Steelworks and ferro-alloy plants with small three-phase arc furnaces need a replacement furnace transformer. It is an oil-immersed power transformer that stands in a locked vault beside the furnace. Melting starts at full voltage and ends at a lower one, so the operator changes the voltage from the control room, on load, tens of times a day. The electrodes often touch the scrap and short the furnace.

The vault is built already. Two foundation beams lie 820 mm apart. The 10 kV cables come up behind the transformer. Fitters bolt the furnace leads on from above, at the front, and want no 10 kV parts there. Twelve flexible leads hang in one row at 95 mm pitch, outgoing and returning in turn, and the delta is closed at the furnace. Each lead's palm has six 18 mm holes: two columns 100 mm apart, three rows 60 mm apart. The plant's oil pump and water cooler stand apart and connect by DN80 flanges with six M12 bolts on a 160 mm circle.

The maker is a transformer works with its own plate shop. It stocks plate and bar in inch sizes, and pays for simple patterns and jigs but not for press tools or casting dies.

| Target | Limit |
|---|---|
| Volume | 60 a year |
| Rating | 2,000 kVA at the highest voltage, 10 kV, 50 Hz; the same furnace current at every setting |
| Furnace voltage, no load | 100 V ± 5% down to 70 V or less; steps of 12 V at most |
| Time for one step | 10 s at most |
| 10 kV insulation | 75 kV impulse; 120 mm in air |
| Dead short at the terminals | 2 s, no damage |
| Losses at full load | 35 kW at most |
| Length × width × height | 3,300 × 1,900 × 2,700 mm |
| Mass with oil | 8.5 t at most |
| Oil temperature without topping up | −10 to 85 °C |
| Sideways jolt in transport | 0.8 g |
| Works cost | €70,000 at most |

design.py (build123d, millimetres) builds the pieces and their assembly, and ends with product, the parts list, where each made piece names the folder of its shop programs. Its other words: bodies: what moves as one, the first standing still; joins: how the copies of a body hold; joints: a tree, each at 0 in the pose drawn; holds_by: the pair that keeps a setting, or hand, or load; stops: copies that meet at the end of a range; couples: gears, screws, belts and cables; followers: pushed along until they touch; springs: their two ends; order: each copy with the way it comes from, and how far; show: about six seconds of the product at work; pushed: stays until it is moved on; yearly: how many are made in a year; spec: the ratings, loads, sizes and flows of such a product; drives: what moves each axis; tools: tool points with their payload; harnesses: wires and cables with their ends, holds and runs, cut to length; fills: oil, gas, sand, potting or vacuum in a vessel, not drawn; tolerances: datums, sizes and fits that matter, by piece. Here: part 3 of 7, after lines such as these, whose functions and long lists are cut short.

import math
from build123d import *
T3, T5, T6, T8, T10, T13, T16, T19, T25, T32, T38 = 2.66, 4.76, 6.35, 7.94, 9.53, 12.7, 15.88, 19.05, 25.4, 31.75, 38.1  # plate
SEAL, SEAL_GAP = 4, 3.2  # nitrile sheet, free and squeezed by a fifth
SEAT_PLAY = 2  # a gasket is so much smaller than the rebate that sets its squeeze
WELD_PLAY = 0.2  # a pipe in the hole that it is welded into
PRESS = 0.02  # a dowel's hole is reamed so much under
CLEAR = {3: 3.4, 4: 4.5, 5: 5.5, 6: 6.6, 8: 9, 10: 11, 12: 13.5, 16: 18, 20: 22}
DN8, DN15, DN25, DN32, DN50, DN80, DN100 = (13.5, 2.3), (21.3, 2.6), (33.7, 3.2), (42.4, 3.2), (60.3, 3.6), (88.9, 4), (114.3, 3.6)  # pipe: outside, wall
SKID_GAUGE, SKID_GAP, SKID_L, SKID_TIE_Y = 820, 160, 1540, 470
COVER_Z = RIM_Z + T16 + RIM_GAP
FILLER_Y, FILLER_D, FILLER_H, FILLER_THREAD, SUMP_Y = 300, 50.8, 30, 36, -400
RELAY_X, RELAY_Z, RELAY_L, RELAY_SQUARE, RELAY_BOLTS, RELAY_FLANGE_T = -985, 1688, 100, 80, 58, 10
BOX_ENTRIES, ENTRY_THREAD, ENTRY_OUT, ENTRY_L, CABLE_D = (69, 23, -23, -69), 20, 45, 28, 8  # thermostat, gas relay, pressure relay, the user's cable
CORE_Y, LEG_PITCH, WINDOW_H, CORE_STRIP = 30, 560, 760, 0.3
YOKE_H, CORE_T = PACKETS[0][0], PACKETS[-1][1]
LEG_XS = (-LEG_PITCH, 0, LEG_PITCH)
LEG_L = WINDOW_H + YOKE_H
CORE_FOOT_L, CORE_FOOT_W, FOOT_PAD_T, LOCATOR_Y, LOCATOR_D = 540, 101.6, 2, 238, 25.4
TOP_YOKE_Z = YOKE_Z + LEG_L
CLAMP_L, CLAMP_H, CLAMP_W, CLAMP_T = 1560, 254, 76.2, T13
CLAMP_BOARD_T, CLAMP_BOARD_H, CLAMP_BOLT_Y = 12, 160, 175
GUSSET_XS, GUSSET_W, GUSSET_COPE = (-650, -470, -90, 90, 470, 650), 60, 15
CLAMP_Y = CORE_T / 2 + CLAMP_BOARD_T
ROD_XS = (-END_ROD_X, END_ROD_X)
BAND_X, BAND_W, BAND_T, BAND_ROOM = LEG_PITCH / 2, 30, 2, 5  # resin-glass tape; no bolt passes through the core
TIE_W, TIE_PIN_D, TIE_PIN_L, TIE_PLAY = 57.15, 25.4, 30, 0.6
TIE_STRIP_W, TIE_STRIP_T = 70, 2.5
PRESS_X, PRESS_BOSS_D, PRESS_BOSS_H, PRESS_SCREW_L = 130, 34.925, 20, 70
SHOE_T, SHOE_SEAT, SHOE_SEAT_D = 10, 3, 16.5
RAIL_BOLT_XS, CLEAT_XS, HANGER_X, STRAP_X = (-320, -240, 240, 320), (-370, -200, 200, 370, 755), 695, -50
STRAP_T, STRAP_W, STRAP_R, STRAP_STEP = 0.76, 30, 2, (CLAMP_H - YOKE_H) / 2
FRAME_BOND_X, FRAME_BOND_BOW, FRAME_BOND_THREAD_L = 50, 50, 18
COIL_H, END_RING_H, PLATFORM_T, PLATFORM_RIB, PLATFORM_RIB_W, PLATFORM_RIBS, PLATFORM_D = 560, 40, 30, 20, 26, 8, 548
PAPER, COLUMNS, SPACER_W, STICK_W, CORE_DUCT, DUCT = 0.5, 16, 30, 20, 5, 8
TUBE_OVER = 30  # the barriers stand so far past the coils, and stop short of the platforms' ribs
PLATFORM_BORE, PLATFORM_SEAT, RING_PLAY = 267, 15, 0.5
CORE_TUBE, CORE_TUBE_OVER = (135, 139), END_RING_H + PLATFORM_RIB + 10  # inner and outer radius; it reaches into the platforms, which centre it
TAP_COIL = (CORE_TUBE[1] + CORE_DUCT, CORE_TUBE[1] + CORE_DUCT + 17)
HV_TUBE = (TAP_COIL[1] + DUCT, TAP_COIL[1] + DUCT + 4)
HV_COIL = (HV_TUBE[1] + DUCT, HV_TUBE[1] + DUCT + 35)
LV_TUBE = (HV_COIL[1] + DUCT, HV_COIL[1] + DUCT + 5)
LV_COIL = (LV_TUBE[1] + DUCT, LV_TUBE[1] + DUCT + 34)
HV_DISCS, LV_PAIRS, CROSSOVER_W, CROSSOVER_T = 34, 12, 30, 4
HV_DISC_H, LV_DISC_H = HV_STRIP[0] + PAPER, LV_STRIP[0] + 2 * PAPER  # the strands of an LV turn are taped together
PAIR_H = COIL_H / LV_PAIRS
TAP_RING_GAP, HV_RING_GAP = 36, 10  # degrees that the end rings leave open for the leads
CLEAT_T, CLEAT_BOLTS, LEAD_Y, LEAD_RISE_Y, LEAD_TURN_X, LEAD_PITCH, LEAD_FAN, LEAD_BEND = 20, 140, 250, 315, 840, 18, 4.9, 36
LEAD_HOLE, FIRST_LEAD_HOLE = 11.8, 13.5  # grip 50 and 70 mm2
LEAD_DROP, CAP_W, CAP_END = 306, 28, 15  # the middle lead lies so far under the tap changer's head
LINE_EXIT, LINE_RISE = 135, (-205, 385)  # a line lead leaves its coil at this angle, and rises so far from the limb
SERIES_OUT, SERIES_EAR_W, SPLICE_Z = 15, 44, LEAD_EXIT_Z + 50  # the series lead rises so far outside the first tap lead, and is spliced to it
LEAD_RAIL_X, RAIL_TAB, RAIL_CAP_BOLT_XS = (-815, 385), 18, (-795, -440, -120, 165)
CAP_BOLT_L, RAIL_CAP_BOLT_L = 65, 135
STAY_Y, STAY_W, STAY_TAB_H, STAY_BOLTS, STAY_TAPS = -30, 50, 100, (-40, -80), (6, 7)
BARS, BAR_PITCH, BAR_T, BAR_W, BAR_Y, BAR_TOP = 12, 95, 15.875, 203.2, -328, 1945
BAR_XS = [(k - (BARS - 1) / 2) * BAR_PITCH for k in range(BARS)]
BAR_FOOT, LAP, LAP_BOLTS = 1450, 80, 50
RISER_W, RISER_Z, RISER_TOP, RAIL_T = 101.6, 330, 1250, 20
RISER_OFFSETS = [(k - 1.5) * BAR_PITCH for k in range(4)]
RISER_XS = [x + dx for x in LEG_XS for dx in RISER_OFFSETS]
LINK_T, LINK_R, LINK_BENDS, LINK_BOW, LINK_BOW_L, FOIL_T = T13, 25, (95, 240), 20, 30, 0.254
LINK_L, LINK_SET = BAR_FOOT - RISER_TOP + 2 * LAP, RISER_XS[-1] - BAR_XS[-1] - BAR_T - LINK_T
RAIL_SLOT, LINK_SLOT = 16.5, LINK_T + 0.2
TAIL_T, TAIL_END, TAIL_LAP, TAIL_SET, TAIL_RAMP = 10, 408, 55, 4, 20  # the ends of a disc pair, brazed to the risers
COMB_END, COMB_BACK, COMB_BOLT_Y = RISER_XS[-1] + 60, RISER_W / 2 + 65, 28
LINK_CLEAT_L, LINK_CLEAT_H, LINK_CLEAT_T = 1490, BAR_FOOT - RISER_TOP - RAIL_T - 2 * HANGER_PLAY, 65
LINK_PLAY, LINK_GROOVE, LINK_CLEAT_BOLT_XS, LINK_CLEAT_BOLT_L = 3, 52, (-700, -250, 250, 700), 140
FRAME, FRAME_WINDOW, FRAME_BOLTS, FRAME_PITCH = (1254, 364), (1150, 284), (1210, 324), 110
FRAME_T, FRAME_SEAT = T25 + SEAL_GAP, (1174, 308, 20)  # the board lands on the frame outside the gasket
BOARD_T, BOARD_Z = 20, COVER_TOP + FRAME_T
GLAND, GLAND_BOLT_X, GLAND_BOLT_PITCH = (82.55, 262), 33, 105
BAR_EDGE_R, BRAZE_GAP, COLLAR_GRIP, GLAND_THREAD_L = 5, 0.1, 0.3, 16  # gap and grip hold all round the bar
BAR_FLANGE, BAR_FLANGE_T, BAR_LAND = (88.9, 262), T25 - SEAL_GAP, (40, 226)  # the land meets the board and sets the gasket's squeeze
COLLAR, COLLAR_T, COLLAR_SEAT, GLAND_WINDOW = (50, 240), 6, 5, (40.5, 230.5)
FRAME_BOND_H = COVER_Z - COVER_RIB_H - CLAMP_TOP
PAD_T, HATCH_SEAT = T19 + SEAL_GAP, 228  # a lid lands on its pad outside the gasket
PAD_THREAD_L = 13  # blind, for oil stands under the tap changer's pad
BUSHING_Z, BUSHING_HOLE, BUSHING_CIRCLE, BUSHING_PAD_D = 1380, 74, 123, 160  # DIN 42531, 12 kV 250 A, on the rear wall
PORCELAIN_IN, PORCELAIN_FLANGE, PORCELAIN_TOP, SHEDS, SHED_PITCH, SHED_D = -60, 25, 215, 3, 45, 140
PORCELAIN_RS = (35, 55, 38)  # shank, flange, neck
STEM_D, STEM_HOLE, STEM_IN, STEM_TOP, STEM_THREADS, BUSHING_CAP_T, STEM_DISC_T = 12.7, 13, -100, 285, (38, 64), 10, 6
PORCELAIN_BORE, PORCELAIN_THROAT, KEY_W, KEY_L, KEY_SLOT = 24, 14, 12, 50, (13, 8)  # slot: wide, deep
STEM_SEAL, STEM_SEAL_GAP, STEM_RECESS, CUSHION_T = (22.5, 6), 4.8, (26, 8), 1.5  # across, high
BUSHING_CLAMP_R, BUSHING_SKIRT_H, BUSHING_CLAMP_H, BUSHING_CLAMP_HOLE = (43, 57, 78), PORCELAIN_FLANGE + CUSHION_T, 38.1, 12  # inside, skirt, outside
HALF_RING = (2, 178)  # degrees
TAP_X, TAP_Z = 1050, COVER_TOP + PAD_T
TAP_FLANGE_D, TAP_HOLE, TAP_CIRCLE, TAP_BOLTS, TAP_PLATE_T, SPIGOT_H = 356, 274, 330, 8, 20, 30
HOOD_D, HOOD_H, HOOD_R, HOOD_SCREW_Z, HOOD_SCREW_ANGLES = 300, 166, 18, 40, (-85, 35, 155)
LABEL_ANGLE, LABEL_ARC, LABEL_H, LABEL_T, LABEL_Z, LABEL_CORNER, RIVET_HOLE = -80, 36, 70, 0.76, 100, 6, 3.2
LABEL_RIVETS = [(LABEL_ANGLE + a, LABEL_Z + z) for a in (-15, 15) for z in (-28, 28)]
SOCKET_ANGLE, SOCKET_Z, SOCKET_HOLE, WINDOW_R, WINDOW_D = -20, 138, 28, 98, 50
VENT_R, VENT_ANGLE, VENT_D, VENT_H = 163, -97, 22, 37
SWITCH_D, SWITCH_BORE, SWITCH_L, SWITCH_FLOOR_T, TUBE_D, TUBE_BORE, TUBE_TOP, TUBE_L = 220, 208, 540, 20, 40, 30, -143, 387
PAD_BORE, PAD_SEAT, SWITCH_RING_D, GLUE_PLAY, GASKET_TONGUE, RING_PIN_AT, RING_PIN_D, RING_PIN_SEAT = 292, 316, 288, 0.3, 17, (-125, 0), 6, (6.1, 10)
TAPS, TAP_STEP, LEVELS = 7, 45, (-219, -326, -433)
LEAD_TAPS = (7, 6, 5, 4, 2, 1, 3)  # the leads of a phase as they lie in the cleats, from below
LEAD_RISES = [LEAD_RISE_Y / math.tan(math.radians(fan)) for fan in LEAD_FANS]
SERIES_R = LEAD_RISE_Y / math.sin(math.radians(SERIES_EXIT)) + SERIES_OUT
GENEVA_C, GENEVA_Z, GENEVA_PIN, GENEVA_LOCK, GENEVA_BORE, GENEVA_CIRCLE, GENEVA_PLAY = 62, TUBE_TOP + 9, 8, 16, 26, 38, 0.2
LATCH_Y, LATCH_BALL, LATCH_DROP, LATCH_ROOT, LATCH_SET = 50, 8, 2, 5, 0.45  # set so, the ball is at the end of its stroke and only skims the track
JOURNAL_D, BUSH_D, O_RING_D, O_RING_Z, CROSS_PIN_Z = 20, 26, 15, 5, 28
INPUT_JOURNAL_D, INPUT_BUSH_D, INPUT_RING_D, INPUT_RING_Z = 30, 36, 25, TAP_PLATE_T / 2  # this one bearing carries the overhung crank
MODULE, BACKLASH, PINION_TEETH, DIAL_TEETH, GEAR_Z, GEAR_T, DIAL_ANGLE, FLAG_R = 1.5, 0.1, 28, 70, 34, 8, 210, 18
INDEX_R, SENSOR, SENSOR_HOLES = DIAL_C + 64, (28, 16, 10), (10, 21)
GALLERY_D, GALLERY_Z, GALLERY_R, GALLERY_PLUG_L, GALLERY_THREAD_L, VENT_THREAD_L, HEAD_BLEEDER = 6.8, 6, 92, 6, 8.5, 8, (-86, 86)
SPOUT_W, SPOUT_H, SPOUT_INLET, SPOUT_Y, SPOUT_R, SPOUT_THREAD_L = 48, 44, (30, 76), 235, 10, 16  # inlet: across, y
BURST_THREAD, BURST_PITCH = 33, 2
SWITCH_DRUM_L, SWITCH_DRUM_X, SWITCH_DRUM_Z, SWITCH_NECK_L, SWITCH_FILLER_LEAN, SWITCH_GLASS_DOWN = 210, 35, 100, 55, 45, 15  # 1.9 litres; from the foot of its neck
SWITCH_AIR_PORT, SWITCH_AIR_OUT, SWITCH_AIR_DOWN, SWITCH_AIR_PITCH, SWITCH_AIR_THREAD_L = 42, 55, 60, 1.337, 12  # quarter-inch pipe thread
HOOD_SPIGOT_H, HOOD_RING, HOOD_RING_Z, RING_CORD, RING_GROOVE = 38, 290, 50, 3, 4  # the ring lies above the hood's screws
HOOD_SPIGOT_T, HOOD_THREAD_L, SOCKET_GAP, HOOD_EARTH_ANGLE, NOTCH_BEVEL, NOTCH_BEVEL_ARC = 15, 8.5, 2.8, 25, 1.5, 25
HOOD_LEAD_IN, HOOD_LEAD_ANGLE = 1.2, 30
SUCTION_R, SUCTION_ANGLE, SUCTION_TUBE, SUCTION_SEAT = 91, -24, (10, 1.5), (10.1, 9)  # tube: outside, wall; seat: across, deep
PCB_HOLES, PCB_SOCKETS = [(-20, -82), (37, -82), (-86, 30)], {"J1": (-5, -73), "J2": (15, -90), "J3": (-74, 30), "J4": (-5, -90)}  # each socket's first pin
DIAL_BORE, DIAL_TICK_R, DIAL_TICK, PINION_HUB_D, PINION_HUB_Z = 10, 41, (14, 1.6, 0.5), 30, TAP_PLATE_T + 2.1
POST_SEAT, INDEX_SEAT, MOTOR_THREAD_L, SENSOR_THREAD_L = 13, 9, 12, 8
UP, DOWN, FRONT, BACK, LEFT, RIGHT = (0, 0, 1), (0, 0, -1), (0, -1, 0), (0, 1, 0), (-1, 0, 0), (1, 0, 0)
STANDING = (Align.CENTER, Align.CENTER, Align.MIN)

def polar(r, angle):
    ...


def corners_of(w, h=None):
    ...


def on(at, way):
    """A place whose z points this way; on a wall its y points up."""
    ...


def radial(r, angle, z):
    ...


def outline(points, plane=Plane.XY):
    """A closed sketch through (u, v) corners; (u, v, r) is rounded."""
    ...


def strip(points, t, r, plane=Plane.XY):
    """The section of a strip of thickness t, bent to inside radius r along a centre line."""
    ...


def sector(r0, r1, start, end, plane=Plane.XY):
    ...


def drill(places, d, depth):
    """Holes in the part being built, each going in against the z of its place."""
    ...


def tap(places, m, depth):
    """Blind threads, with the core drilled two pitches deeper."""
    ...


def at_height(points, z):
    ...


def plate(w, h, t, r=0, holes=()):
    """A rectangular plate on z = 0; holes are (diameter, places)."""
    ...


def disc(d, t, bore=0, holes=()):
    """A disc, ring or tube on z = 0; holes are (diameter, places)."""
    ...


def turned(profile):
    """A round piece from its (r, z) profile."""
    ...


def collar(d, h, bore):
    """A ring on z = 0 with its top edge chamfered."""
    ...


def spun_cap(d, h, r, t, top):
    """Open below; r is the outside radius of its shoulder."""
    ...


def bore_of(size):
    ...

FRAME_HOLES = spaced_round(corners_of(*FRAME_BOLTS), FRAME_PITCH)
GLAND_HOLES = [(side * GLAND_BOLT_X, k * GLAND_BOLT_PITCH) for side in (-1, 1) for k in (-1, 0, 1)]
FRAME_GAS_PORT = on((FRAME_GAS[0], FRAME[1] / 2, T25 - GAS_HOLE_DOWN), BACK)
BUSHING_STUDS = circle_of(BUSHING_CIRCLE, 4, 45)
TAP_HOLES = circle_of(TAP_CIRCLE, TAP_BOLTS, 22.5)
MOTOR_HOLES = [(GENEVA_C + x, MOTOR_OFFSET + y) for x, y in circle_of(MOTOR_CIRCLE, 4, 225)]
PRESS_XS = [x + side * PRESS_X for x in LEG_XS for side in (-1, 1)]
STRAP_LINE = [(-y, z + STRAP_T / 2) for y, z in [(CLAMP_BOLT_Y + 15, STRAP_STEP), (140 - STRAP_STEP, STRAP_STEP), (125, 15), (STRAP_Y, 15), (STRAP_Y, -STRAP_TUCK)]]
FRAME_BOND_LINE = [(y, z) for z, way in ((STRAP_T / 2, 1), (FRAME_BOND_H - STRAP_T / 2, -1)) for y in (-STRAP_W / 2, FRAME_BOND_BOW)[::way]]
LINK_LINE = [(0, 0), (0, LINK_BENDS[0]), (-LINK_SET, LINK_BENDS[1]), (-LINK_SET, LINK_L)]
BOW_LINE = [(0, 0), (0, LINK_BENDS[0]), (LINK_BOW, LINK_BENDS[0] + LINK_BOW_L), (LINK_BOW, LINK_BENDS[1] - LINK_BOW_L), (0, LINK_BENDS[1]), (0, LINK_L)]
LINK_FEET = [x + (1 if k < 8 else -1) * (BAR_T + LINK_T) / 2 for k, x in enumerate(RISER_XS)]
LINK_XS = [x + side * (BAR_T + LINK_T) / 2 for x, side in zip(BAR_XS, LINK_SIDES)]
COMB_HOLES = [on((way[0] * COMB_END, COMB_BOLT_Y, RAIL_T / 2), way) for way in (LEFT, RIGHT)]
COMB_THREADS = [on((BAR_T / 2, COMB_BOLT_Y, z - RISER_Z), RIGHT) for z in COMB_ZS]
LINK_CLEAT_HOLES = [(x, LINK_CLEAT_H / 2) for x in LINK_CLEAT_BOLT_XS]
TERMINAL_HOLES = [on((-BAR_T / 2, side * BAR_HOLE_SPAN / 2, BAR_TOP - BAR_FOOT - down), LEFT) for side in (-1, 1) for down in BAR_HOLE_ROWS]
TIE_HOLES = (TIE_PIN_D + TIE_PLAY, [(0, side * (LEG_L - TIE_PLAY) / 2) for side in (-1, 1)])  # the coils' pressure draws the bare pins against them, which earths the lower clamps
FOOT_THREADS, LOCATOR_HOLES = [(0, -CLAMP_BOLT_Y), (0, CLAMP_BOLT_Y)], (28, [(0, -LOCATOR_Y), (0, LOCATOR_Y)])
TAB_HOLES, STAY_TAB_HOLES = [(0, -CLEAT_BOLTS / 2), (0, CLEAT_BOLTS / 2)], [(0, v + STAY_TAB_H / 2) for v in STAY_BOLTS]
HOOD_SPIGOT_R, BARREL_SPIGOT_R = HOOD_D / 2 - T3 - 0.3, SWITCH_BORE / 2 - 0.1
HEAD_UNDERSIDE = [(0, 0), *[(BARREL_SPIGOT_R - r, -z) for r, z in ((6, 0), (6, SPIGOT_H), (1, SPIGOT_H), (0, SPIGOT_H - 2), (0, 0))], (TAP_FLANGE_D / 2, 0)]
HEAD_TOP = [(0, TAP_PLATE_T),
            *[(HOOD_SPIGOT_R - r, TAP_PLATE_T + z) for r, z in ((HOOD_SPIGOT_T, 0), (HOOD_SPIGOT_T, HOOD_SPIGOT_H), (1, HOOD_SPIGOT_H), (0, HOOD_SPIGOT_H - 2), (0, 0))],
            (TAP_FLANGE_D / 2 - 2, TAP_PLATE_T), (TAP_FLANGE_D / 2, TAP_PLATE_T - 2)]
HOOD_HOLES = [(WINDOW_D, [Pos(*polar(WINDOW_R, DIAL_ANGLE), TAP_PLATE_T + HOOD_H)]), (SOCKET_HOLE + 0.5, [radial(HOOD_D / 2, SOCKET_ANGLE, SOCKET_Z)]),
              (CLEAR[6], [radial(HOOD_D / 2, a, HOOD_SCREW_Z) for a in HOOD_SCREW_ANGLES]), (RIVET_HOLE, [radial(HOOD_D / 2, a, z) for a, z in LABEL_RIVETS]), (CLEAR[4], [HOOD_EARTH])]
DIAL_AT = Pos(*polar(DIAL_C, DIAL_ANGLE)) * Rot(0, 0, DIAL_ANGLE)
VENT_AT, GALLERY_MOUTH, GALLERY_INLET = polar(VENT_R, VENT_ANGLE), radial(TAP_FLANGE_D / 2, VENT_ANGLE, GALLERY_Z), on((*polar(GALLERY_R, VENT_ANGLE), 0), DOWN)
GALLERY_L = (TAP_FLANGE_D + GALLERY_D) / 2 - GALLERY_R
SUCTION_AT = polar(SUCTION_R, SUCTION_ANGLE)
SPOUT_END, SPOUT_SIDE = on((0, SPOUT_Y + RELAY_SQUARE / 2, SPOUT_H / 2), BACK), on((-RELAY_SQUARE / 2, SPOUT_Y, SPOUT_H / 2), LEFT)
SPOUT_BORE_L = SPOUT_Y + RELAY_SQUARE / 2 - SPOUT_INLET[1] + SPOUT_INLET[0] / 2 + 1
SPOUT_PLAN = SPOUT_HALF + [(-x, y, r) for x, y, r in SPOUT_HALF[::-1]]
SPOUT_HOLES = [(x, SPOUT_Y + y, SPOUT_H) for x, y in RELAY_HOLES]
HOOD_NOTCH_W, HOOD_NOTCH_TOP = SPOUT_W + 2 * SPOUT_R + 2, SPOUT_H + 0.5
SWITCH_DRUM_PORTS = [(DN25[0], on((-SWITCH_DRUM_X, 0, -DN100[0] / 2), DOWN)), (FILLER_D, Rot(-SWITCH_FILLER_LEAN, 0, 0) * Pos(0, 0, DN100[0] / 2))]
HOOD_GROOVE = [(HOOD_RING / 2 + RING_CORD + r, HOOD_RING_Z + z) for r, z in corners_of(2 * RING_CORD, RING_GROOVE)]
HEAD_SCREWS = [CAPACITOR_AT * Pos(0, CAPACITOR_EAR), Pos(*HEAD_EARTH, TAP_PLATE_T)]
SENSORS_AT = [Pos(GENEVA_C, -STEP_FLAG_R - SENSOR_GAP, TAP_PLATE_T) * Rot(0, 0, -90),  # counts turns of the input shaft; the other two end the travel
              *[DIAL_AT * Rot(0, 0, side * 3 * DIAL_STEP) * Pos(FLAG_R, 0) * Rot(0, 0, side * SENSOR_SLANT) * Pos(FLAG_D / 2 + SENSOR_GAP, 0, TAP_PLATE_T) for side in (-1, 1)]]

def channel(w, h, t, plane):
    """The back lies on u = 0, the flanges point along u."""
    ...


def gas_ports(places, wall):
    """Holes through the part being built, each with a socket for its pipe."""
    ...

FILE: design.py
def make_clamp_board():
    """Insulates a clamp from its yoke; the tie bars lie in the grooves."""
    with BuildPart() as part:
        Box(2 * LEG_PITCH + 160, CLAMP_BOARD_H, CLAMP_BOARD_T, align=STANDING)
        with Locations(*[(x, 0, CLAMP_BOARD_T - T10) for x in LEG_XS]):
            Box(TIE_W + 1, CLAMP_H, T10, align=STANDING, mode=Mode.SUBTRACT)
    return part.part


def make_tie_bar():
    return plate(TIE_W, LEG_L + 100, T10, holes=[TIE_HOLES])


def make_tie_strip():
    """Packs and insulates a tie bar from its limb, from one clamp board to the other."""
    return plate(TIE_STRIP_W, LEG_L - CLAMP_BOARD_H, TIE_STRIP_T)


def make_tie_pin():
    r = TIE_PIN_D / 2
    return turned([(0, 0), (r - 2, 0), (r, 2), (r, TIE_PIN_L - 2), (r - 2, TIE_PIN_L), (0, TIE_PIN_L)])


def clamp_holes(top, bottom):
    """(diameter, places) in a clamp's back, and from (diameter, xs) in its flanges."""
    return [*[(d, [on((x, 0, 0), FRONT) for x in xs]) for d, xs in ((CLEAR[20], ROD_XS), (TIE_PIN_D + 0.1, LEG_XS))],
            *[(d, [on((x, CLAMP_BOLT_Y - CLAMP_Y, way[2] * CLAMP_H / 2), way) for x in xs]) for way, holes in ((UP, top), (DOWN, bottom)) for d, xs in holes]]


LOWER_CLAMP_HOLES = clamp_holes([(10, RAIL_BOLT_XS)], [(CLEAR[16], (-SKID_GAUGE / 2, SKID_GAUGE / 2))])
UPPER_CLAMP_HOLES = clamp_holes([(CLEAR[20], (-HANGER_X, HANGER_X)), (8, (STRAP_X, FRAME_BOND_X))], [(10, RAIL_BOLT_XS), (CLEAR[16], PRESS_XS)])


def yoke_clamp(holes):
    """A channel along x with its back on y = 0."""
    with BuildPart() as part:
        extrude(channel(CLAMP_W, CLAMP_H, CLAMP_T, Plane.YZ), CLAMP_L / 2, both=True)
        for d, places in holes:
            drill(places, d, CLAMP_T)
    return part.part


def make_lower_clamp():
    return yoke_clamp(LOWER_CLAMP_HOLES)


def make_upper_clamp():
    return yoke_clamp(UPPER_CLAMP_HOLES)


def make_clamp_gusset():
    """Ties a clamp's flanges together beside the press screws and hangers; its corners clear the channel's roots."""
    h = CLAMP_H / 2 - CLAMP_T
    half = [(0, h - GUSSET_COPE), (GUSSET_COPE, h), (GUSSET_W, h)]
    with BuildPart() as part:
        extrude(outline(half + [(u, -v) for u, v in half[::-1]]), T10)
    return part.part


def make_press_boss():
    return collar(PRESS_BOSS_D, PRESS_BOSS_H, 16)


def make_press_shoe():
    return turned([(0, 0), (25, 0), (25, SHOE_T - 2), (23, SHOE_T), (SHOE_SEAT_D / 2, SHOE_T), (SHOE_SEAT_D / 2, SHOE_T - SHOE_SEAT), (0, SHOE_T - SHOE_SEAT)])


def make_core_foot():
    return plate(CORE_FOOT_W, CORE_FOOT_L, T19, holes=[(16, FOOT_THREADS), LOCATOR_HOLES])


def make_foot_pad():
    return plate(CORE_FOOT_W + 20, CORE_T, FOOT_PAD_T)


def make_earth_strap():
    """Earths the core at one point: the clamps squeeze its leg between the top yoke's sheets, and its eye is bolted to the rear one."""
    with BuildPart() as part:
        extrude(strip(STRAP_LINE, STRAP_T, STRAP_R, Plane.YZ), STRAP_W / 2, both=True)
        drill([(0, -CLAMP_BOLT_Y, STRAP_STEP + STRAP_T)], CLEAR[8], STRAP_T)
    return part.part


def make_frame_bond():
    """Earths the rear upper clamp, and with it frame and core, to the cover's rib; its bow takes up the hangers' play."""
    with BuildPart() as part:
        extrude(strip(FRAME_BOND_LINE, STRAP_T, STRAP_R, Plane.YZ), STRAP_W / 2, both=True)
        drill([(0, 0, FRAME_BOND_H)], CLEAR[8], FRAME_BOND_H)
    return part.part


# ================================================================ windings and their insulation
def wound(radii, height):  # turns and their paper are drawn as one body
    return disc(2 * radii[1], height, 2 * radii[0])


def columns(inner, outer, w, z=0):
    """The plan of the sticks or key spacers between two radii."""
    with BuildSketch(Plane.XY.offset(z)) as sketch:
        with PolarLocations((inner + outer) / 2, COLUMNS, 180 / COLUMNS):
            Rectangle(outer - inner + 4, w)
        Circle(outer, mode=Mode.INTERSECT)
        Circle(inner, mode=Mode.SUBTRACT)
    return sketch.sketch


def disc_stack(radii, height, pitch, discs, crossover):  # the loose pressboard key spacers are drawn in one body with their discs
    """Key spacers keep an oil duct between each two discs and pass the clamping force on; the conductor crosses over inside and outside in turn."""
    duct, inset = pitch - height, crossover / 2 + 1
    with BuildPart() as part:
        with Locations(*[(0, 0, k * pitch + duct / 2) for k in range(discs)]):
            add(wound(radii, height))
        extrude(columns(radii[0] + PAPER, radii[1] - PAPER, SPACER_W), discs * pitch)
        with Locations(*[(0, -(radii[0] + inset if k % 2 else radii[1] - inset), k * pitch) for k in range(1, discs)]):
            Box(CROSSOVER_W, crossover, duct)
    return part.part


def barrier(radii, over, inner_coil, outer_coil):  # its duct sticks are drawn in one body with it
    """A cylinder with a row of sticks towards each coil, in line with the key spacers."""
    wall = sum(radii) / 2
    with BuildPart() as part:
        with Locations((0, 0, -over)):
            add(wound(radii, COIL_H + 2 * over))
        extrude(columns(wall, outer_coil[0], STICK_W, -TUBE_OVER), COIL_H + 2 * TUBE_OVER)
        if inner_coil:
            extrude(columns(inner_coil[1], wall, STICK_W), COIL_H)
    return part.part


def end_ring(radii, gap=0):
    """Insulates a coil's end and presses on it; its gap lies along x."""
    with BuildPart() as part:
        add(disc(2 * radii[1], END_RING_H, 2 * (radii[0] + RING_PLAY)))
        if gap:
            extrude(sector(radii[0] - 1, radii[1] + 1, -gap / 2, gap / 2), END_RING_H, mode=Mode.SUBTRACT)
    return part.part


def make_core_cylinder():
    return barrier(CORE_TUBE, CORE_TUBE_OVER, None, TAP_COIL)


def make_tap_winding():
    return wound(TAP_COIL, COIL_H)


def make_tap_end_ring():
    return end_ring(TAP_COIL, TAP_RING_GAP)


def make_hv_cylinder():
    return barrier(HV_TUBE, TUBE_OVER, TAP_COIL, HV_COIL)


def make_hv_end_ring():
    return end_ring(HV_COIL, HV_RING_GAP)


def make_hv_winding():
    return disc_stack(HV_COIL, HV_DISC_H, COIL_H / HV_DISCS, HV_DISCS, CROSSOVER_T)


def make_lv_cylinder():
    return barrier(LV_TUBE, TUBE_OVER, HV_COIL, LV_COIL)


def make_lv_end_ring():
    return end_ring(LV_COIL)


def make_lv_top_ring():
    """Its ear, along x, holds the rising series lead off the coil."""
    with BuildPart() as part:
        with BuildSketch() as plan:
            Circle(LV_COIL[1])
            SlotCenterPoint((SERIES_R / 2, 0), (SERIES_R, 0), SERIES_EAR_W)
            fillet(plan.vertices().filter_by_position(Axis.X, *LV_COIL), 12)
            Circle(LV_COIL[0] + RING_PLAY, mode=Mode.SUBTRACT)
        extrude(amount=END_RING_H)
        drill([(SERIES_R, 0, END_RING_H)], FIRST_LEAD_HOLE, END_RING_H)
    return part.part


def make_lv_winding():
    """A disc pair holds all the turns of its phase; its ends are bent out, and set over to lap their risers far from the paper."""
    with BuildPart() as part:
        add(disc_stack(LV_COIL, LV_DISC_H, PAIR_H / 2, 2, TAIL_T))
        for k, riser in enumerate(RISER_OFFSETS[:2]):
            x, lap = riser + (BAR_T + TAIL_T) / 2, TAIL_LAP - TAIL_END
            root = -math.sqrt((LV_COIL[1] - TAIL_T) ** 2 - x ** 2)
            line = [(x + TAIL_SET, root), (x + TAIL_SET, lap + TAIL_RAMP), (x, lap), (x, -TAIL_END)]
            extrude(strip(line, TAIL_T, TAIL_RAMP, Plane.XY.offset((k + 0.5) * PAIR_H / 2 - LV_DISC_H / 2)), LV_DISC_H)
    return part.part


def make_coil_platform():
    """Each rib bears on the end rings between two columns of spacers; oil and leads pass between the ribs, the yoke bands beside the flats."""
    inner, outer = TAP_COIL[0] - 2, LV_COIL[1] + 1
    with BuildPart() as part:
        with BuildSketch():
            Circle(PLATFORM_D / 2)
            Rectangle(LEG_PITCH - BAND_W - 2 * BAND_ROOM, PLATFORM_D + 2, mode=Mode.INTERSECT)
            Circle(PLATFORM_BORE / 2, mode=Mode.SUBTRACT)
        extrude(amount=PLATFORM_T)
        drill([(0, 0, PLATFORM_T)], 2 * (CORE_TUBE[1] + RING_PLAY), PLATFORM_SEAT)
        with BuildSketch(Plane.XY.offset(PLATFORM_T)):
            with PolarLocations((inner + outer) / 2, PLATFORM_RIBS, 180 / PLATFORM_RIBS):
                RectangleRounded(outer - inner, PLATFORM_RIB_W, 5)
        extrude(amount=PLATFORM_RIB)
    return part.part


def lead_z(phase, row):
    return TAP_Z - LEAD_DROP + ((1 - phase) * TAPS + row - TAPS // 2) * LEAD_PITCH


def split_line(datum, numbers, bolt_out):
    """Along a cleat's split, over the datum: (height, diameter) of these taps' leads, the two bolts so far beyond the last leads, and the two ends."""
    seats = [(lead_z(phase, LEAD_TAPS.index(number)) - datum, FIRST_LEAD_HOLE if number == 1 else LEAD_HOLE) for phase in range(3) for number in numbers]
    beyond = lambda out: (min(seats)[0] - out, max(seats)[0] + out)
    return {"seats": seats, "bolts": beyond(bolt_out), "ends": beyond(max(bolt_out, 0) + CAP_END)}


def cap_holes(line, u):
    """Where the two bolts of a split cleat go into the face at u."""
    return [on((u, v, CLEAT_T / 2), RIGHT) for v in line["bolts"]]

def rail_cap_holes(y):
    return [on((x, y, RAIL_T / 2), BACK) for x in RAIL_CAP_BOLT_XS]


CLEAT_SPLIT, STAY_SPLIT = split_line(TOP_YOKE_Z, LEAD_TAPS, 20), split_line(COVER_Z, STAY_TAPS, -40)


def split_holes(line, u):
    """The leads' seats along the split at u, and the bolts' holes across it."""
    for v, d in line["seats"]:
        drill([(u, v, CLEAT_T)], d, CLEAT_T)
    drill(cap_holes(line, u + CAP_W), CLEAR[8], 2 * CAP_W)


def lead_cap(line):
    """Closes a cleat once its leads are laid in from the side."""
    low, high = line["ends"]
    with BuildPart() as part:
        extrude(outline([(0, low), (CAP_W, low, 5), (CAP_W, high, 5), (0, high)]), CLEAT_T)
        split_holes(line, 0)
    return part.part


def make_lead_cleat():
    """Holds the 21 tap leads in one upright row behind the upper clamp; u is the core's y, v the height over the top yoke's middle."""
    heel, neck, inside, (low, high) = CLAMP_Y + CLAMP_T + 10, LEAD_Y - CAP_W, CLAMP_H / 2 - CLAMP_T - 10, CLEAT_SPLIT["ends"]
    front = [(neck, high, 5), (neck, inside, 7), (heel, inside, 7), (heel, -inside, 7), (neck, -inside, 7), (neck, low, 5)]
    with BuildPart() as part:
        extrude(outline([*front, (LEAD_Y, low), (LEAD_Y, high)]), CLEAT_T)
        drill([(CLAMP_BOLT_Y, side * CLEAT_BOLTS / 2, CLEAT_T) for side in (-1, 1)], CLEAR[10], CLEAT_T)
        split_holes(CLEAT_SPLIT, LEAD_Y)
    return part.part


def make_cleat_cap():
    return lead_cap(CLEAT_SPLIT)


def make_cleat_tab():
    return plate(2 * (CLAMP_BOLT_Y - CLAMP_Y - CLAMP_T), CLEAT_BOLTS + 50, T10, holes=[(10, TAB_HOLES)])


def band_notch(x, tip, root):
    """The corners, from left to right, by which a rail's tab straddles a yoke band."""
    half = BAND_W / 2 + BAND_ROOM
    return [(x - half, tip), (x - half, root), (x + half, root), (x + half, tip)]


def rail_strip(corners):
    """One of the lead rail's three strips: the tap leads rise in the first split, the line leads in the second."""
    with BuildPart() as part:
        extrude(outline(corners), RAIL_T)
        drill([(x + LINE_RISE[0], LINE_RISE[1], RAIL_T) for x in LEG_XS], FIRST_LEAD_HOLE, RAIL_T)
        for rise, number in zip(LEAD_RISES, LEAD_TAPS):
            drill([(x + rise, LEAD_RISE_Y, RAIL_T) for x in LEG_XS], FIRST_LEAD_HOLE if number == 1 else LEAD_HOLE, RAIL_T)
        drill(rail_cap_holes(LINE_RISE[1] + CAP_W), CLEAR[8], RAIL_CAP_BOLT_L)
    return part.part


def rail_cap(near, far):
    left, right = LEAD_RAIL_X
    return rail_strip([(left, near), (right, near), (right, far), (left, far)])


def make_lead_rail():
    """Its two tabs are bolted in the rear clamp; with its caps it holds the line and tap leads where they rise from the coils."""
    (left, right), near, heel, root = LEAD_RAIL_X, LEAD_RISE_Y - CAP_W, CLAMP_BOLT_Y - 30, CLAMP_Y + CLAMP_W + BAND_T + BAND_ROOM
    tabs = [(*p, 7) for a, b in (RAIL_BOLT_XS[:2], RAIL_BOLT_XS[2:])
            for p in ((a - RAIL_TAB, near), (a - RAIL_TAB, heel), *band_notch((a + b) / 2, heel, root), (b + RAIL_TAB, heel), (b + RAIL_TAB, near))]
    with BuildPart() as part:
        add(rail_strip([(left, near), *tabs, (right, near), (right, LEAD_RISE_Y), (left, LEAD_RISE_Y)]))
        drill([(x, CLAMP_BOLT_Y, RAIL_T) for x in RAIL_BOLT_XS], CLEAR[10], RAIL_T)
    return part.part


def make_inner_rail_cap():
    return rail_cap(LEAD_RISE_Y, LINE_RISE[1])


def make_outer_rail_cap():
    return rail_cap(LINE_RISE[1], LINE_RISE[1] + CAP_W)


def make_lead_stay():
    """Hangs from the cover, v = 0, and holds the six leads that go round to the selector's front."""
    (low, high), u = STAY_SPLIT["ends"], STAY_W / 2
    shoulder = high + 10
    with BuildPart() as part:
        extrude(outline([(-CAP_W, low, 5), (0, low), (0, shoulder, 7), (u, shoulder, 7), (u, -15, 7), (-CAP_W, -15, 7)]), CLEAT_T)
        drill([(0, v, CLEAT_T) for v in STAY_BOLTS], CLEAR[10], CLEAT_T)
        split_holes(STAY_SPLIT, 0)
    return part.part


def make_stay_cap():
    return lead_cap(STAY_SPLIT)


def make_stay_tab():
    return plate(STAY_W, STAY_TAB_H, T10, holes=[(10, STAY_TAB_HOLES)])


# ================================================================ low-voltage bars
def make_riser_bar():
    return plate(BAR_T, RISER_W, RISER_TOP - RISER_Z)


def make_end_riser_bar():  # carries the combs
    with BuildPart() as part:
        add(make_riser_bar())
        drill(COMB_THREADS, 8, BAR_T)
    return part.part


def make_riser_comb():
    """Holds the risers against a short circuit's 23 kN/m. It goes on from the front once the coils' ends are brazed; each phase's first slot takes one of these too."""
    r, tip, edge = RAIL_SLOT / 2, RISER_W / 2, RISER_XS[-1] + BAR_T / 2
    teeth = []
    for k, x in enumerate(RISER_XS):
        left, right = max(x - r, -edge), min(x + r + (TAIL_T + TAIL_SET) * (k % 4 == 0), edge)
        teeth += [(left, tip, 5), (left, -tip - r, 7), (right, -tip - r, 7), (right, tip, 5)]
    with BuildPart() as part:
        extrude(outline([(COMB_END, -COMB_BACK, 10), (-COMB_END, -COMB_BACK, 10), (-COMB_END, tip, 10), *teeth, (COMB_END, tip, 10)]), RAIL_T)
        drill(COMB_HOLES, CLEAR[8], COMB_END - edge)
    return part.part


def make_riser_rail():
    end, reach = RISER_XS[-1] + 40, CORE_Y - CLAMP_BOLT_Y - BAR_Y
    notch = band_notch(BAND_X, reach + 30, CORE_Y - CLAMP_Y - CLAMP_W - BAND_T - BAND_ROOM - BAR_Y)
    tab = [(*p, 10) for p in [(RAIL_BOLT_XS[3] + 35, 85), (RAIL_BOLT_XS[3] + 35, reach + 30), *notch[::-1], (RAIL_BOLT_XS[2] - 35, reach + 30), (RAIL_BOLT_XS[2] - 35, 85)]]
    half = [(end, -85, 10), (end, 85, 10), *tab]
    with BuildPart() as part:
        extrude(outline(half + [(-x, y, r) for x, y, r in half[::-1]]), RAIL_T)
        with BuildSketch():
            with Locations(*[(x, 0) for x in RISER_XS]):
                SlotCenterToCenter(RISER_W, RAIL_SLOT, rotation=90)
        extrude(amount=RAIL_T, mode=Mode.SUBTRACT)
        drill([(x, reach, RAIL_T) for x in RAIL_BOLT_XS], CLEAR[10], RAIL_T)
    return part.part


def lap_places(x, z):
    """The two bolts of a lap whose middle is at height z, on a face that looks along -x."""
    return [on((x, side * LAP_BOLTS / 2, z), LEFT) for side in (-1, 1)]


def flexible_link(line):  # the foils are drawn as one body
    """Fifty copper foils, press-welded solid at both laps; between them they give to heat and to the cover's play."""
    with BuildPart() as part:
        extrude(strip(line, LINK_T, LINK_R, Plane.XZ), RISER_W / 2, both=True)
        drill(lap_places(line[-1][0] - LINK_T / 2, LINK_L - LAP / 2), CLEAR[16], LINK_T)
    return part.part


def make_straight_link():
    return flexible_link(BOW_LINE)


def make_cranked_link():
    return flexible_link(LINK_LINE)


def make_link_rail():
    """Ties the links' upper ends together, so that a short circuit's forces cancel before they reach the bars' seals."""
    with BuildPart() as part:
        with BuildSketch():
            RectangleRounded(2 * (LINK_XS[-1] + 40), RISER_W + 70, 10)
            with Locations(*[(x, 0) for x in LINK_XS]):
                SlotCenterToCenter(RISER_W, LINK_SLOT, rotation=90, mode=Mode.SUBTRACT)
        extrude(amount=RAIL_T)
    return part.part


def link_grooves(hand):
    """For each phase: the section of a groove that follows its links, and where the four stand; hand is the way that the cleat's x runs."""
    return [(strip([(hand * lean * u, min(max(v - LAP, -RAIL_T), LINK_CLEAT_H + RAIL_T)) for u, v in line], LINK_T + 2 * LINK_PLAY, LINK_R - LINK_PLAY),
             [(hand * x, 0) for x in LINK_FEET[4 * k:4 * k + 4]]) for k, (line, lean) in enumerate(((LINK_LINE, -1), (BOW_LINE, 1), (LINK_LINE, 1)))]


def link_cleat(hand):
    """Two of these are bolted together on the risers' tops. They back the foils all along in a short circuit; the play lets them give to heat, and the oil pass."""
    with BuildPart() as part:
        Box(LINK_CLEAT_L, LINK_CLEAT_H, LINK_CLEAT_T, align=(Align.CENTER, Align.MIN, Align.MIN))
        for groove, places in link_grooves(hand):
            for x, y in places:
                extrude(Pos(x, y, LINK_CLEAT_T) * groove, -LINK_GROOVE, mode=Mode.SUBTRACT)
        drill(at_height(LINK_CLEAT_HOLES, LINK_CLEAT_T), CLEAR[8], LINK_CLEAT_T)
    return part.part


def make_front_link_cleat():
    return link_cleat(-1)


def make_rear_link_cleat():
    return link_cleat(1)


def bar_section(out=0):
    """The round-edged bar's section, so much larger on every side."""
    with BuildSketch() as sketch:
        RectangleRounded(BAR_T + 2 * out, BAR_W + 2 * out, BAR_EDGE_R + out)
    return sketch.sketch


def make_terminal_bar():
    with BuildPart() as part:
        extrude(bar_section(), BAR_TOP - BAR_FOOT)
        drill(TERMINAL_HOLES + lap_places(-BAR_T / 2, LAP / 2), CLEAR[16], BAR_T)
    return part.part


def make_bar_flange():  # brazed to its bar; its threads are blind, so no oil creeps up the bolts
    with BuildPart() as part:
        Box(*BAR_FLANGE, BAR_FLANGE_T, align=STANDING)
        add(plate(*BAR_LAND, T25, 6))
        extrude(bar_section(BRAZE_GAP), T25, mode=Mode.SUBTRACT)
        tap(at_height(GLAND_HOLES, BAR_FLANGE_T), 8, GLAND_THREAD_L)
    return part.part


def make_bar_gasket():
    with BuildPart() as part:
        with BuildSketch():
            RectangleRounded(*BAR_FLANGE, 6)
            RectangleRounded(BAR_LAND[0] + SEAT_PLAY, BAR_LAND[1] + SEAT_PLAY, 6, mode=Mode.SUBTRACT)
        extrude(amount=SEAL)
        drill(at_height(GLAND_HOLES, SEAL), CLEAR[8], SEAL)
    return part.part


def make_bar_collar():  # flat, to be cut from sheet without a mould
    with BuildPart() as part:
        with BuildSketch():
            RectangleRounded(*COLLAR, 8)
        extrude(amount=COLLAR_T)
        extrude(bar_section(-COLLAR_GRIP), COLLAR_T, mode=Mode.SUBTRACT)
    return part.part


def make_gland_plate():
    with BuildPart() as part:
        with BuildSketch():
            Rectangle(*GLAND)
            RectangleRounded(*GLAND_WINDOW, 6, mode=Mode.SUBTRACT)
        extrude(amount=T13)
        with BuildSketch():
            RectangleRounded(COLLAR[0] + 2, COLLAR[1] + 2, 8)
        extrude(amount=COLLAR_SEAT, mode=Mode.SUBTRACT)
        drill(at_height(GLAND_HOLES, T13), CLEAR[8], T13)
    return part.part


def window_frame(size, t):
    """A frame of this length, width and corner radius round the terminals' window."""
    with BuildPart() as part:
        with BuildSketch():
            RectangleRounded(*size)
            RectangleRounded(*FRAME_WINDOW, 12, mode=Mode.SUBTRACT)
        extrude(amount=t)
    return part.part


def make_terminal_frame():
    with BuildPart() as part:
        add(window_frame((*FRAME, 6), FRAME_T))
        drill(at_height(FRAME_HOLES, FRAME_T), 10, FRAME_T)
        with BuildSketch(Plane.XY.offset(FRAME_T)):
            RectangleRounded(*FRAME_SEAT)
        extrude(amount=-SEAL_GAP, mode=Mode.SUBTRACT)
        gas_ports([FRAME_GAS_PORT], (FRAME[1] - FRAME_WINDOW[1]) / 2)
    return part.part


def make_board_gasket():
    return window_frame((FRAME_SEAT[0] - SEAT_PLAY, FRAME_SEAT[1] - SEAT_PLAY, FRAME_SEAT[2]), SEAL)


def make_terminal_board():
    with BuildPart() as part:
        with BuildSketch():
            RectangleRounded(*FRAME, 6)
            with Locations(*[(x, 0) for x in BAR_XS]):
                RectangleRounded(BAR_T + 4, BAR_W + 4, 5.5, mode=Mode.SUBTRACT)
            with Locations(*[(x + dx, y) for x in BAR_XS for dx, y in GLAND_HOLES]):
                Circle(CLEAR[8] / 2, mode=Mode.SUBTRACT)
            with Locations(*FRAME_HOLES):
                Circle(CLEAR[10] / 2, mode=Mode.SUBTRACT)
        extrude(amount=BOARD_T)
    return part.part


# ================================================================ high-voltage bushings
def make_bushing_pad():
    """Keeps the gasket's seat flat on the thin wall, and carries the studs."""
    return disc(BUSHING_PAD_D, T10, BUSHING_HOLE)


def make_bushing_porcelain():
    """Both faces of its flange are ground, since its thickness sets the gasket's squeeze."""
    (shank, flange, neck), sheds = PORCELAIN_RS, []
    for z in [78 + k * SHED_PITCH for k in range(SHEDS)]:
        sheds += [(neck, z, 5), (SHED_D / 2, z - 4, 3), (SHED_D / 2, z + 5, 3), (neck, z + 22, 6)]
    bore, throat, recess, seat = PORCELAIN_BORE / 2, PORCELAIN_THROAT / 2, STEM_RECESS[0] / 2, PORCELAIN_TOP - STEM_RECESS[1]
    inside = [(recess, PORCELAIN_TOP), (recess, seat), (throat, seat), (throat, seat - 12), (bore, seat - 20), (bore, PORCELAIN_IN)]
    with BuildPart() as part:
        add(turned([(shank, PORCELAIN_IN, 3), (shank, SEAL_GAP), (flange, SEAL_GAP, 2), (flange, PORCELAIN_FLANGE, 2), (neck, PORCELAIN_FLANGE, 3), *sheds, (neck, PORCELAIN_TOP, 6), *inside]))
        with Locations((0, 0, PORCELAIN_IN)):  # takes the stem's key, and lets the oil into the bore
            Box(KEY_SLOT[0], BUSHING_HOLE, KEY_SLOT[1], align=STANDING, mode=Mode.SUBTRACT)
    return part.part


def make_bushing_gasket():
    return disc(108, SEAL, 69)  # stretched onto the porcelain


def make_bushing_clamp():
    """Half a ring, so that it goes on under the sheds; its skirt lands on the pad and sets the gasket's squeeze."""
    inner, skirt, outer = BUSHING_CLAMP_R
    with BuildPart() as part:
        extrude(sector(inner, outer, *HALF_RING), BUSHING_CLAMP_H)
        drill([(0, 0, BUSHING_SKIRT_H)], 2 * skirt, BUSHING_SKIRT_H)
        drill(at_height(BUSHING_STUDS[:2], BUSHING_CLAMP_H), BUSHING_CLAMP_HOLE, BUSHING_CLAMP_H)
    return part.part


def make_clamp_cushion():
    """Keeps the metal off the glaze."""
    with BuildPart() as part:
        extrude(sector(BUSHING_CLAMP_R[0], BUSHING_CLAMP_R[1] - 2, *HALF_RING), CUSHION_T)
    return part.part


def make_bushing_stem():
    length, (lower, upper) = STEM_TOP - STEM_IN, STEM_THREADS
    return turned([(0, 0), (6, 0), (6, lower), (STEM_D / 2, lower), (STEM_D / 2, length - upper), (6, length - upper), (6, length), (0, length)])


def make_stem_key():
    """Brazed on the stem: its hub centres it in the porcelain's bore, its wings keep it from turning."""
    with BuildPart() as part:
        with BuildSketch():
            Circle(PORCELAIN_BORE / 2 - 0.5)
            SlotOverall(KEY_L, KEY_W, rotation=90)
            Circle((STEM_D + WELD_PLAY) / 2, mode=Mode.SUBTRACT)
        extrude(amount=T5)
    return part.part


def make_stem_disc():
    return disc(60, STEM_DISC_T, STEM_HOLE)


def make_stem_seal():
    return disc(*STEM_SEAL, STEM_D - 0.2)


def make_cap_washer():
    return disc(58, CUSHION_T, STEM_RECESS[0])


def make_bushing_cap():
    """Lands on its washer; its spigot centres the stem and squeezes the seal in the porcelain's recess."""
    bore, spigot, low = STEM_HOLE / 2, STEM_RECESS[0] / 2 - 0.5, STEM_SEAL_GAP - STEM_RECESS[1] - CUSHION_T
    return turned([(bore, low), (spigot, low), (spigot, 0), (31, 0, 2), (31, BUSHING_CAP_T, 6), (bore, BUSHING_CAP_T)])


# ================================================================ tap changer
def make_changer_pad():
    with BuildPart() as part:
        add(disc(TAP_FLANGE_D, PAD_T, PAD_BORE))
        drill([(0, 0, PAD_T)], PAD_SEAT, SEAL_GAP)
        tap(at_height(TAP_HOLES, PAD_T), 10, PAD_THREAD_L)
    return part.part


def make_changer_gasket():
    """Seals the head plate to the pad and to the switch ring; its tongue leads the tank's air to the bleed screw."""
    with BuildPart() as part:
        with BuildSketch():
            Circle((PAD_SEAT - SEAT_PLAY) / 2)
            Circle(TAP_HOLE / 2 - 1, mode=Mode.SUBTRACT)
            SlotCenterPoint(Vector(HEAD_BLEEDER).normalized() * (TAP_HOLE - GASKET_TONGUE / 2) / 2, HEAD_BLEEDER, GASKET_TONGUE)
        extrude(amount=SEAL)
        drill([(*HEAD_BLEEDER, SEAL)], CLEAR[8], SEAL)
    return part.part


def make_switch_ring():  # the cylinder hangs by it in the cover, and stays there with its leads when head and selector are lifted out
    return disc(SWITCH_RING_D, T19, SWITCH_D + GLUE_PLAY, [(CLEAR[8], [HEAD_BLEEDER]), (RING_PIN_D - PRESS, [RING_PIN_AT])])


def spouted_ring(r, z):
    """The plan of a ring as wide as the hood's spigot, and of the spout that passes through it."""
    with BuildSketch(Plane.XY.offset(z)) as plan:
        Circle(r)
        Circle(r - HOOD_SPIGOT_T, mode=Mode.SUBTRACT)
        add(outline(SPOUT_PLAN))
        fillet(plan.vertices().filter_by_position(Axis.Y, SPOUT_INLET[1], r), SPOUT_R)
    return plan.sketch


def spout_foot():
    """The spout's plan where it blends into the flange's rim."""
    return spouted_ring(TAP_FLANGE_D / 2, 0) & outline([(x, SPOUT_Y + y) for x, y in corners_of(RELAY_SQUARE + 2, 2 * SPOUT_Y)])


def make_head_plate():
    """A spigot above takes the hood, one below the switch cylinder; a spout leads the switch's oil and gas out under the hood's rim, a gallery its air to the vent."""
    t = TAP_PLATE_T
    with BuildPart() as part:
        revolve(outline(HEAD_UNDERSIDE + HEAD_TOP[::-1], Plane.XZ), Axis.Z)
        extrude(spout_foot(), t)
        extrude(spouted_ring(HOOD_SPIGOT_R, t), SPOUT_H - t)
        drill([SPOUT_END], BURST_THREAD - BURST_PITCH, SPOUT_BORE_L)
        drill([on((0, SPOUT_INLET[1], 0), DOWN)], SPOUT_INLET[0], SPOUT_H / 2)
        drill([(0, SPOUT_Y, SPOUT_H)], round(bore_of(DN25)), SPOUT_H / 2)
        drill([SPOUT_SIDE], ENTRY_THREAD - 1.5, RELAY_SQUARE / 2)
        for port, m in ((SPOUT_END, BURST_THREAD), (SPOUT_SIDE, ENTRY_THREAD)):
            drill([port], m, SPOUT_THREAD_L)
        tap(SPOUT_HOLES, 8, SPOUT_THREAD_L)
        drill(at_height(TAP_HOLES, t), CLEAR[10], t)
        drill([(0, 0, t)], BUSH_D, t)
        drill([(GENEVA_C, 0, t)], INPUT_BUSH_D, t)
        revolve(outline(HOOD_GROOVE, Plane.XZ), Axis.Z, mode=Mode.SUBTRACT)
        drill([GALLERY_MOUTH], GALLERY_D, GALLERY_L)
        drill([GALLERY_MOUTH], 8, GALLERY_THREAD_L)
        drill([GALLERY_INLET], 6, GALLERY_Z)
        tap([(*VENT_AT, t)], 12, VENT_THREAD_L + 3)
        drill(at_height([HEAD_BLEEDER, SUCTION_AT], t), 8, t)
        drill([on((*SUCTION_AT, 0), DOWN)], *SUCTION_SEAT)
        tap(at_height(PCB_HOLES, t), 3, SENSOR_THREAD_L)
        tap(HEAD_SCREWS, 4, MOTOR_THREAD_L)
        tap([radial(HOOD_SPIGOT_R, a, HOOD_SCREW_Z) for a in HOOD_SCREW_ANGLES], 6, HOOD_THREAD_L)
        drill([on((*RING_PIN_AT, 0), DOWN)], *RING_PIN_SEAT)
        tap(at_height(MOTOR_HOLES, t), 5, MOTOR_THREAD_L)
        tap([at * Pos(x, 0, 0) for at in SENSORS_AT for x in SENSOR_HOLES], 3, SENSOR_THREAD_L)
        drill([DIAL_AT * Pos(0, 0, t)], DIAL_BORE, POST_SEAT)
        drill([(*polar(INDEX_R, DIAL_ANGLE), t + HOOD_SPIGOT_H)], 4 - PRESS, INDEX_SEAT)
        drill([(GENEVA_C, LATCH_Y, t)], BUSH_D, t)
    return part.part


def make_hood():
    with BuildPart() as part:
        add(spun_cap(HOOD_D, HOOD_H, HOOD_R, T3, TAP_PLATE_T + HOOD_H))
        for d, places in HOOD_HOLES:
            drill(places, d, 2 * T3)
        Box(HOOD_NOTCH_W, HOOD_D, HOOD_NOTCH_TOP, align=(Align.CENTER, Align.MIN, Align.MIN), mode=Mode.SUBTRACT)  # clears the spout, below the O-ring
        r, plane = HOOD_D / 2 - T3, Plane.XZ.rotated((0, 0, 90 - NOTCH_BEVEL_ARC / 2))
        bevel = outline([(r - 1, HOOD_NOTCH_TOP), (r + NOTCH_BEVEL, HOOD_NOTCH_TOP), (r - 1, HOOD_NOTCH_TOP + NOTCH_BEVEL + 1)], plane)
        revolve(bevel, Axis.Z, NOTCH_BEVEL_ARC, mode=Mode.SUBTRACT)  # leads the notch's edge over the O-ring
        lead_top = TAP_PLATE_T + (HOOD_LEAD_IN + 1) / math.tan(math.radians(HOOD_LEAD_ANGLE))
        lead_in = outline([(r - 1, TAP_PLATE_T), (r + HOOD_LEAD_IN, TAP_PLATE_T), (r - 1, lead_top)], Plane.XZ)
        revolve(lead_in, Axis.Z, mode=Mode.SUBTRACT)  # leads the rim over the O-ring
    return part.part


def make_hood_label():
    r = HOOD_D / 2
    with BuildPart() as part:
        extrude(sector(r, r + LABEL_T, LABEL_ANGLE - LABEL_ARC / 2, LABEL_ANGLE + LABEL_ARC / 2, Plane.XY.offset(LABEL_Z)), LABEL_H / 2, both=True)
        with BuildSketch(Plane(radial(0, LABEL_ANGLE, LABEL_Z))):
            RectangleRounded(2 * polar(r + LABEL_T, LABEL_ARC / 2)[1] + 0.02, LABEL_H + 0.02, LABEL_CORNER)
        extrude(amount=HOOD_D, mode=Mode.INTERSECT)
        drill([radial(r + 2, a, z) for a, z in LABEL_RIVETS], RIVET_HOLE, 4)
    return part.part


def make_dial_window():
    r = WINDOW_D / 2 - 0.1
    return turned([(0, -3), (r, -3), (r, 0), (32, 0), (32, 7), (29, 10), (0, 10)])


def make_control_socket():
    r = SOCKET_HOLE / 2
    return turned([(0, -16), (r, -16), (r, 0), (22, 0), (22, 6), (17, 6), (17, 12), (20, 12), (20, 29, 2), (15, 29), (15, 17), (0, 17)])


def make_socket_gasket():  # takes up the hood's curve
    return disc(36, SEAL, SOCKET_HOLE)


def make_socket_nut():
    with BuildPart() as part:
        with BuildSketch():
            RegularPolygon(17, 6, major_radius=False, rotation=30)
            Circle(SOCKET_HOLE / 2, mode=Mode.SUBTRACT)
        extrude(amount=5)
    return part.part


def make_switch_vent():
    with BuildPart() as part:
        revolve(outline([(0, -VENT_THREAD_L), (6, -VENT_THREAD_L), (6, 0), (8, 0), (8, 12), (VENT_D / 2, 12), (VENT_D / 2, VENT_H, 4), (0, VENT_H)], Plane.XZ), Axis.Z)
        with BuildSketch():
            RegularPolygon(9.5, 6, major_radius=False)
        extrude(amount=8)
    return part.part


# The switch's own conservator and protection stand behind the hood
def make_switch_drum():
    with BuildPart() as part:
        with BuildSketch(Plane.YZ):
            Circle(DN100[0] / 2)
            Circle(bore_of(DN100) / 2, mode=Mode.SUBTRACT)
        extrude(amount=SWITCH_DRUM_L / 2, both=True)
        for d, port in SWITCH_DRUM_PORTS:
            drill([port], d + WELD_PLAY, DN100[0] / 4)
    return part.part


def make_switch_drum_neck():
    return disc(DN25[0], SWITCH_NECK_L, bore_of(DN25))


def make_switch_drum_end():  # the oil stands in the middle of the glass at 20 C
    return disc(DN100[0], T10, holes=[(FILLER_THREAD, [(0, -SWITCH_GLASS_DOWN)])])


def make_switch_drum_back():
    return disc(DN100[0], T10, holes=[(DN8[0] + WELD_PLAY, [(0, SWITCH_AIR_PORT)])])
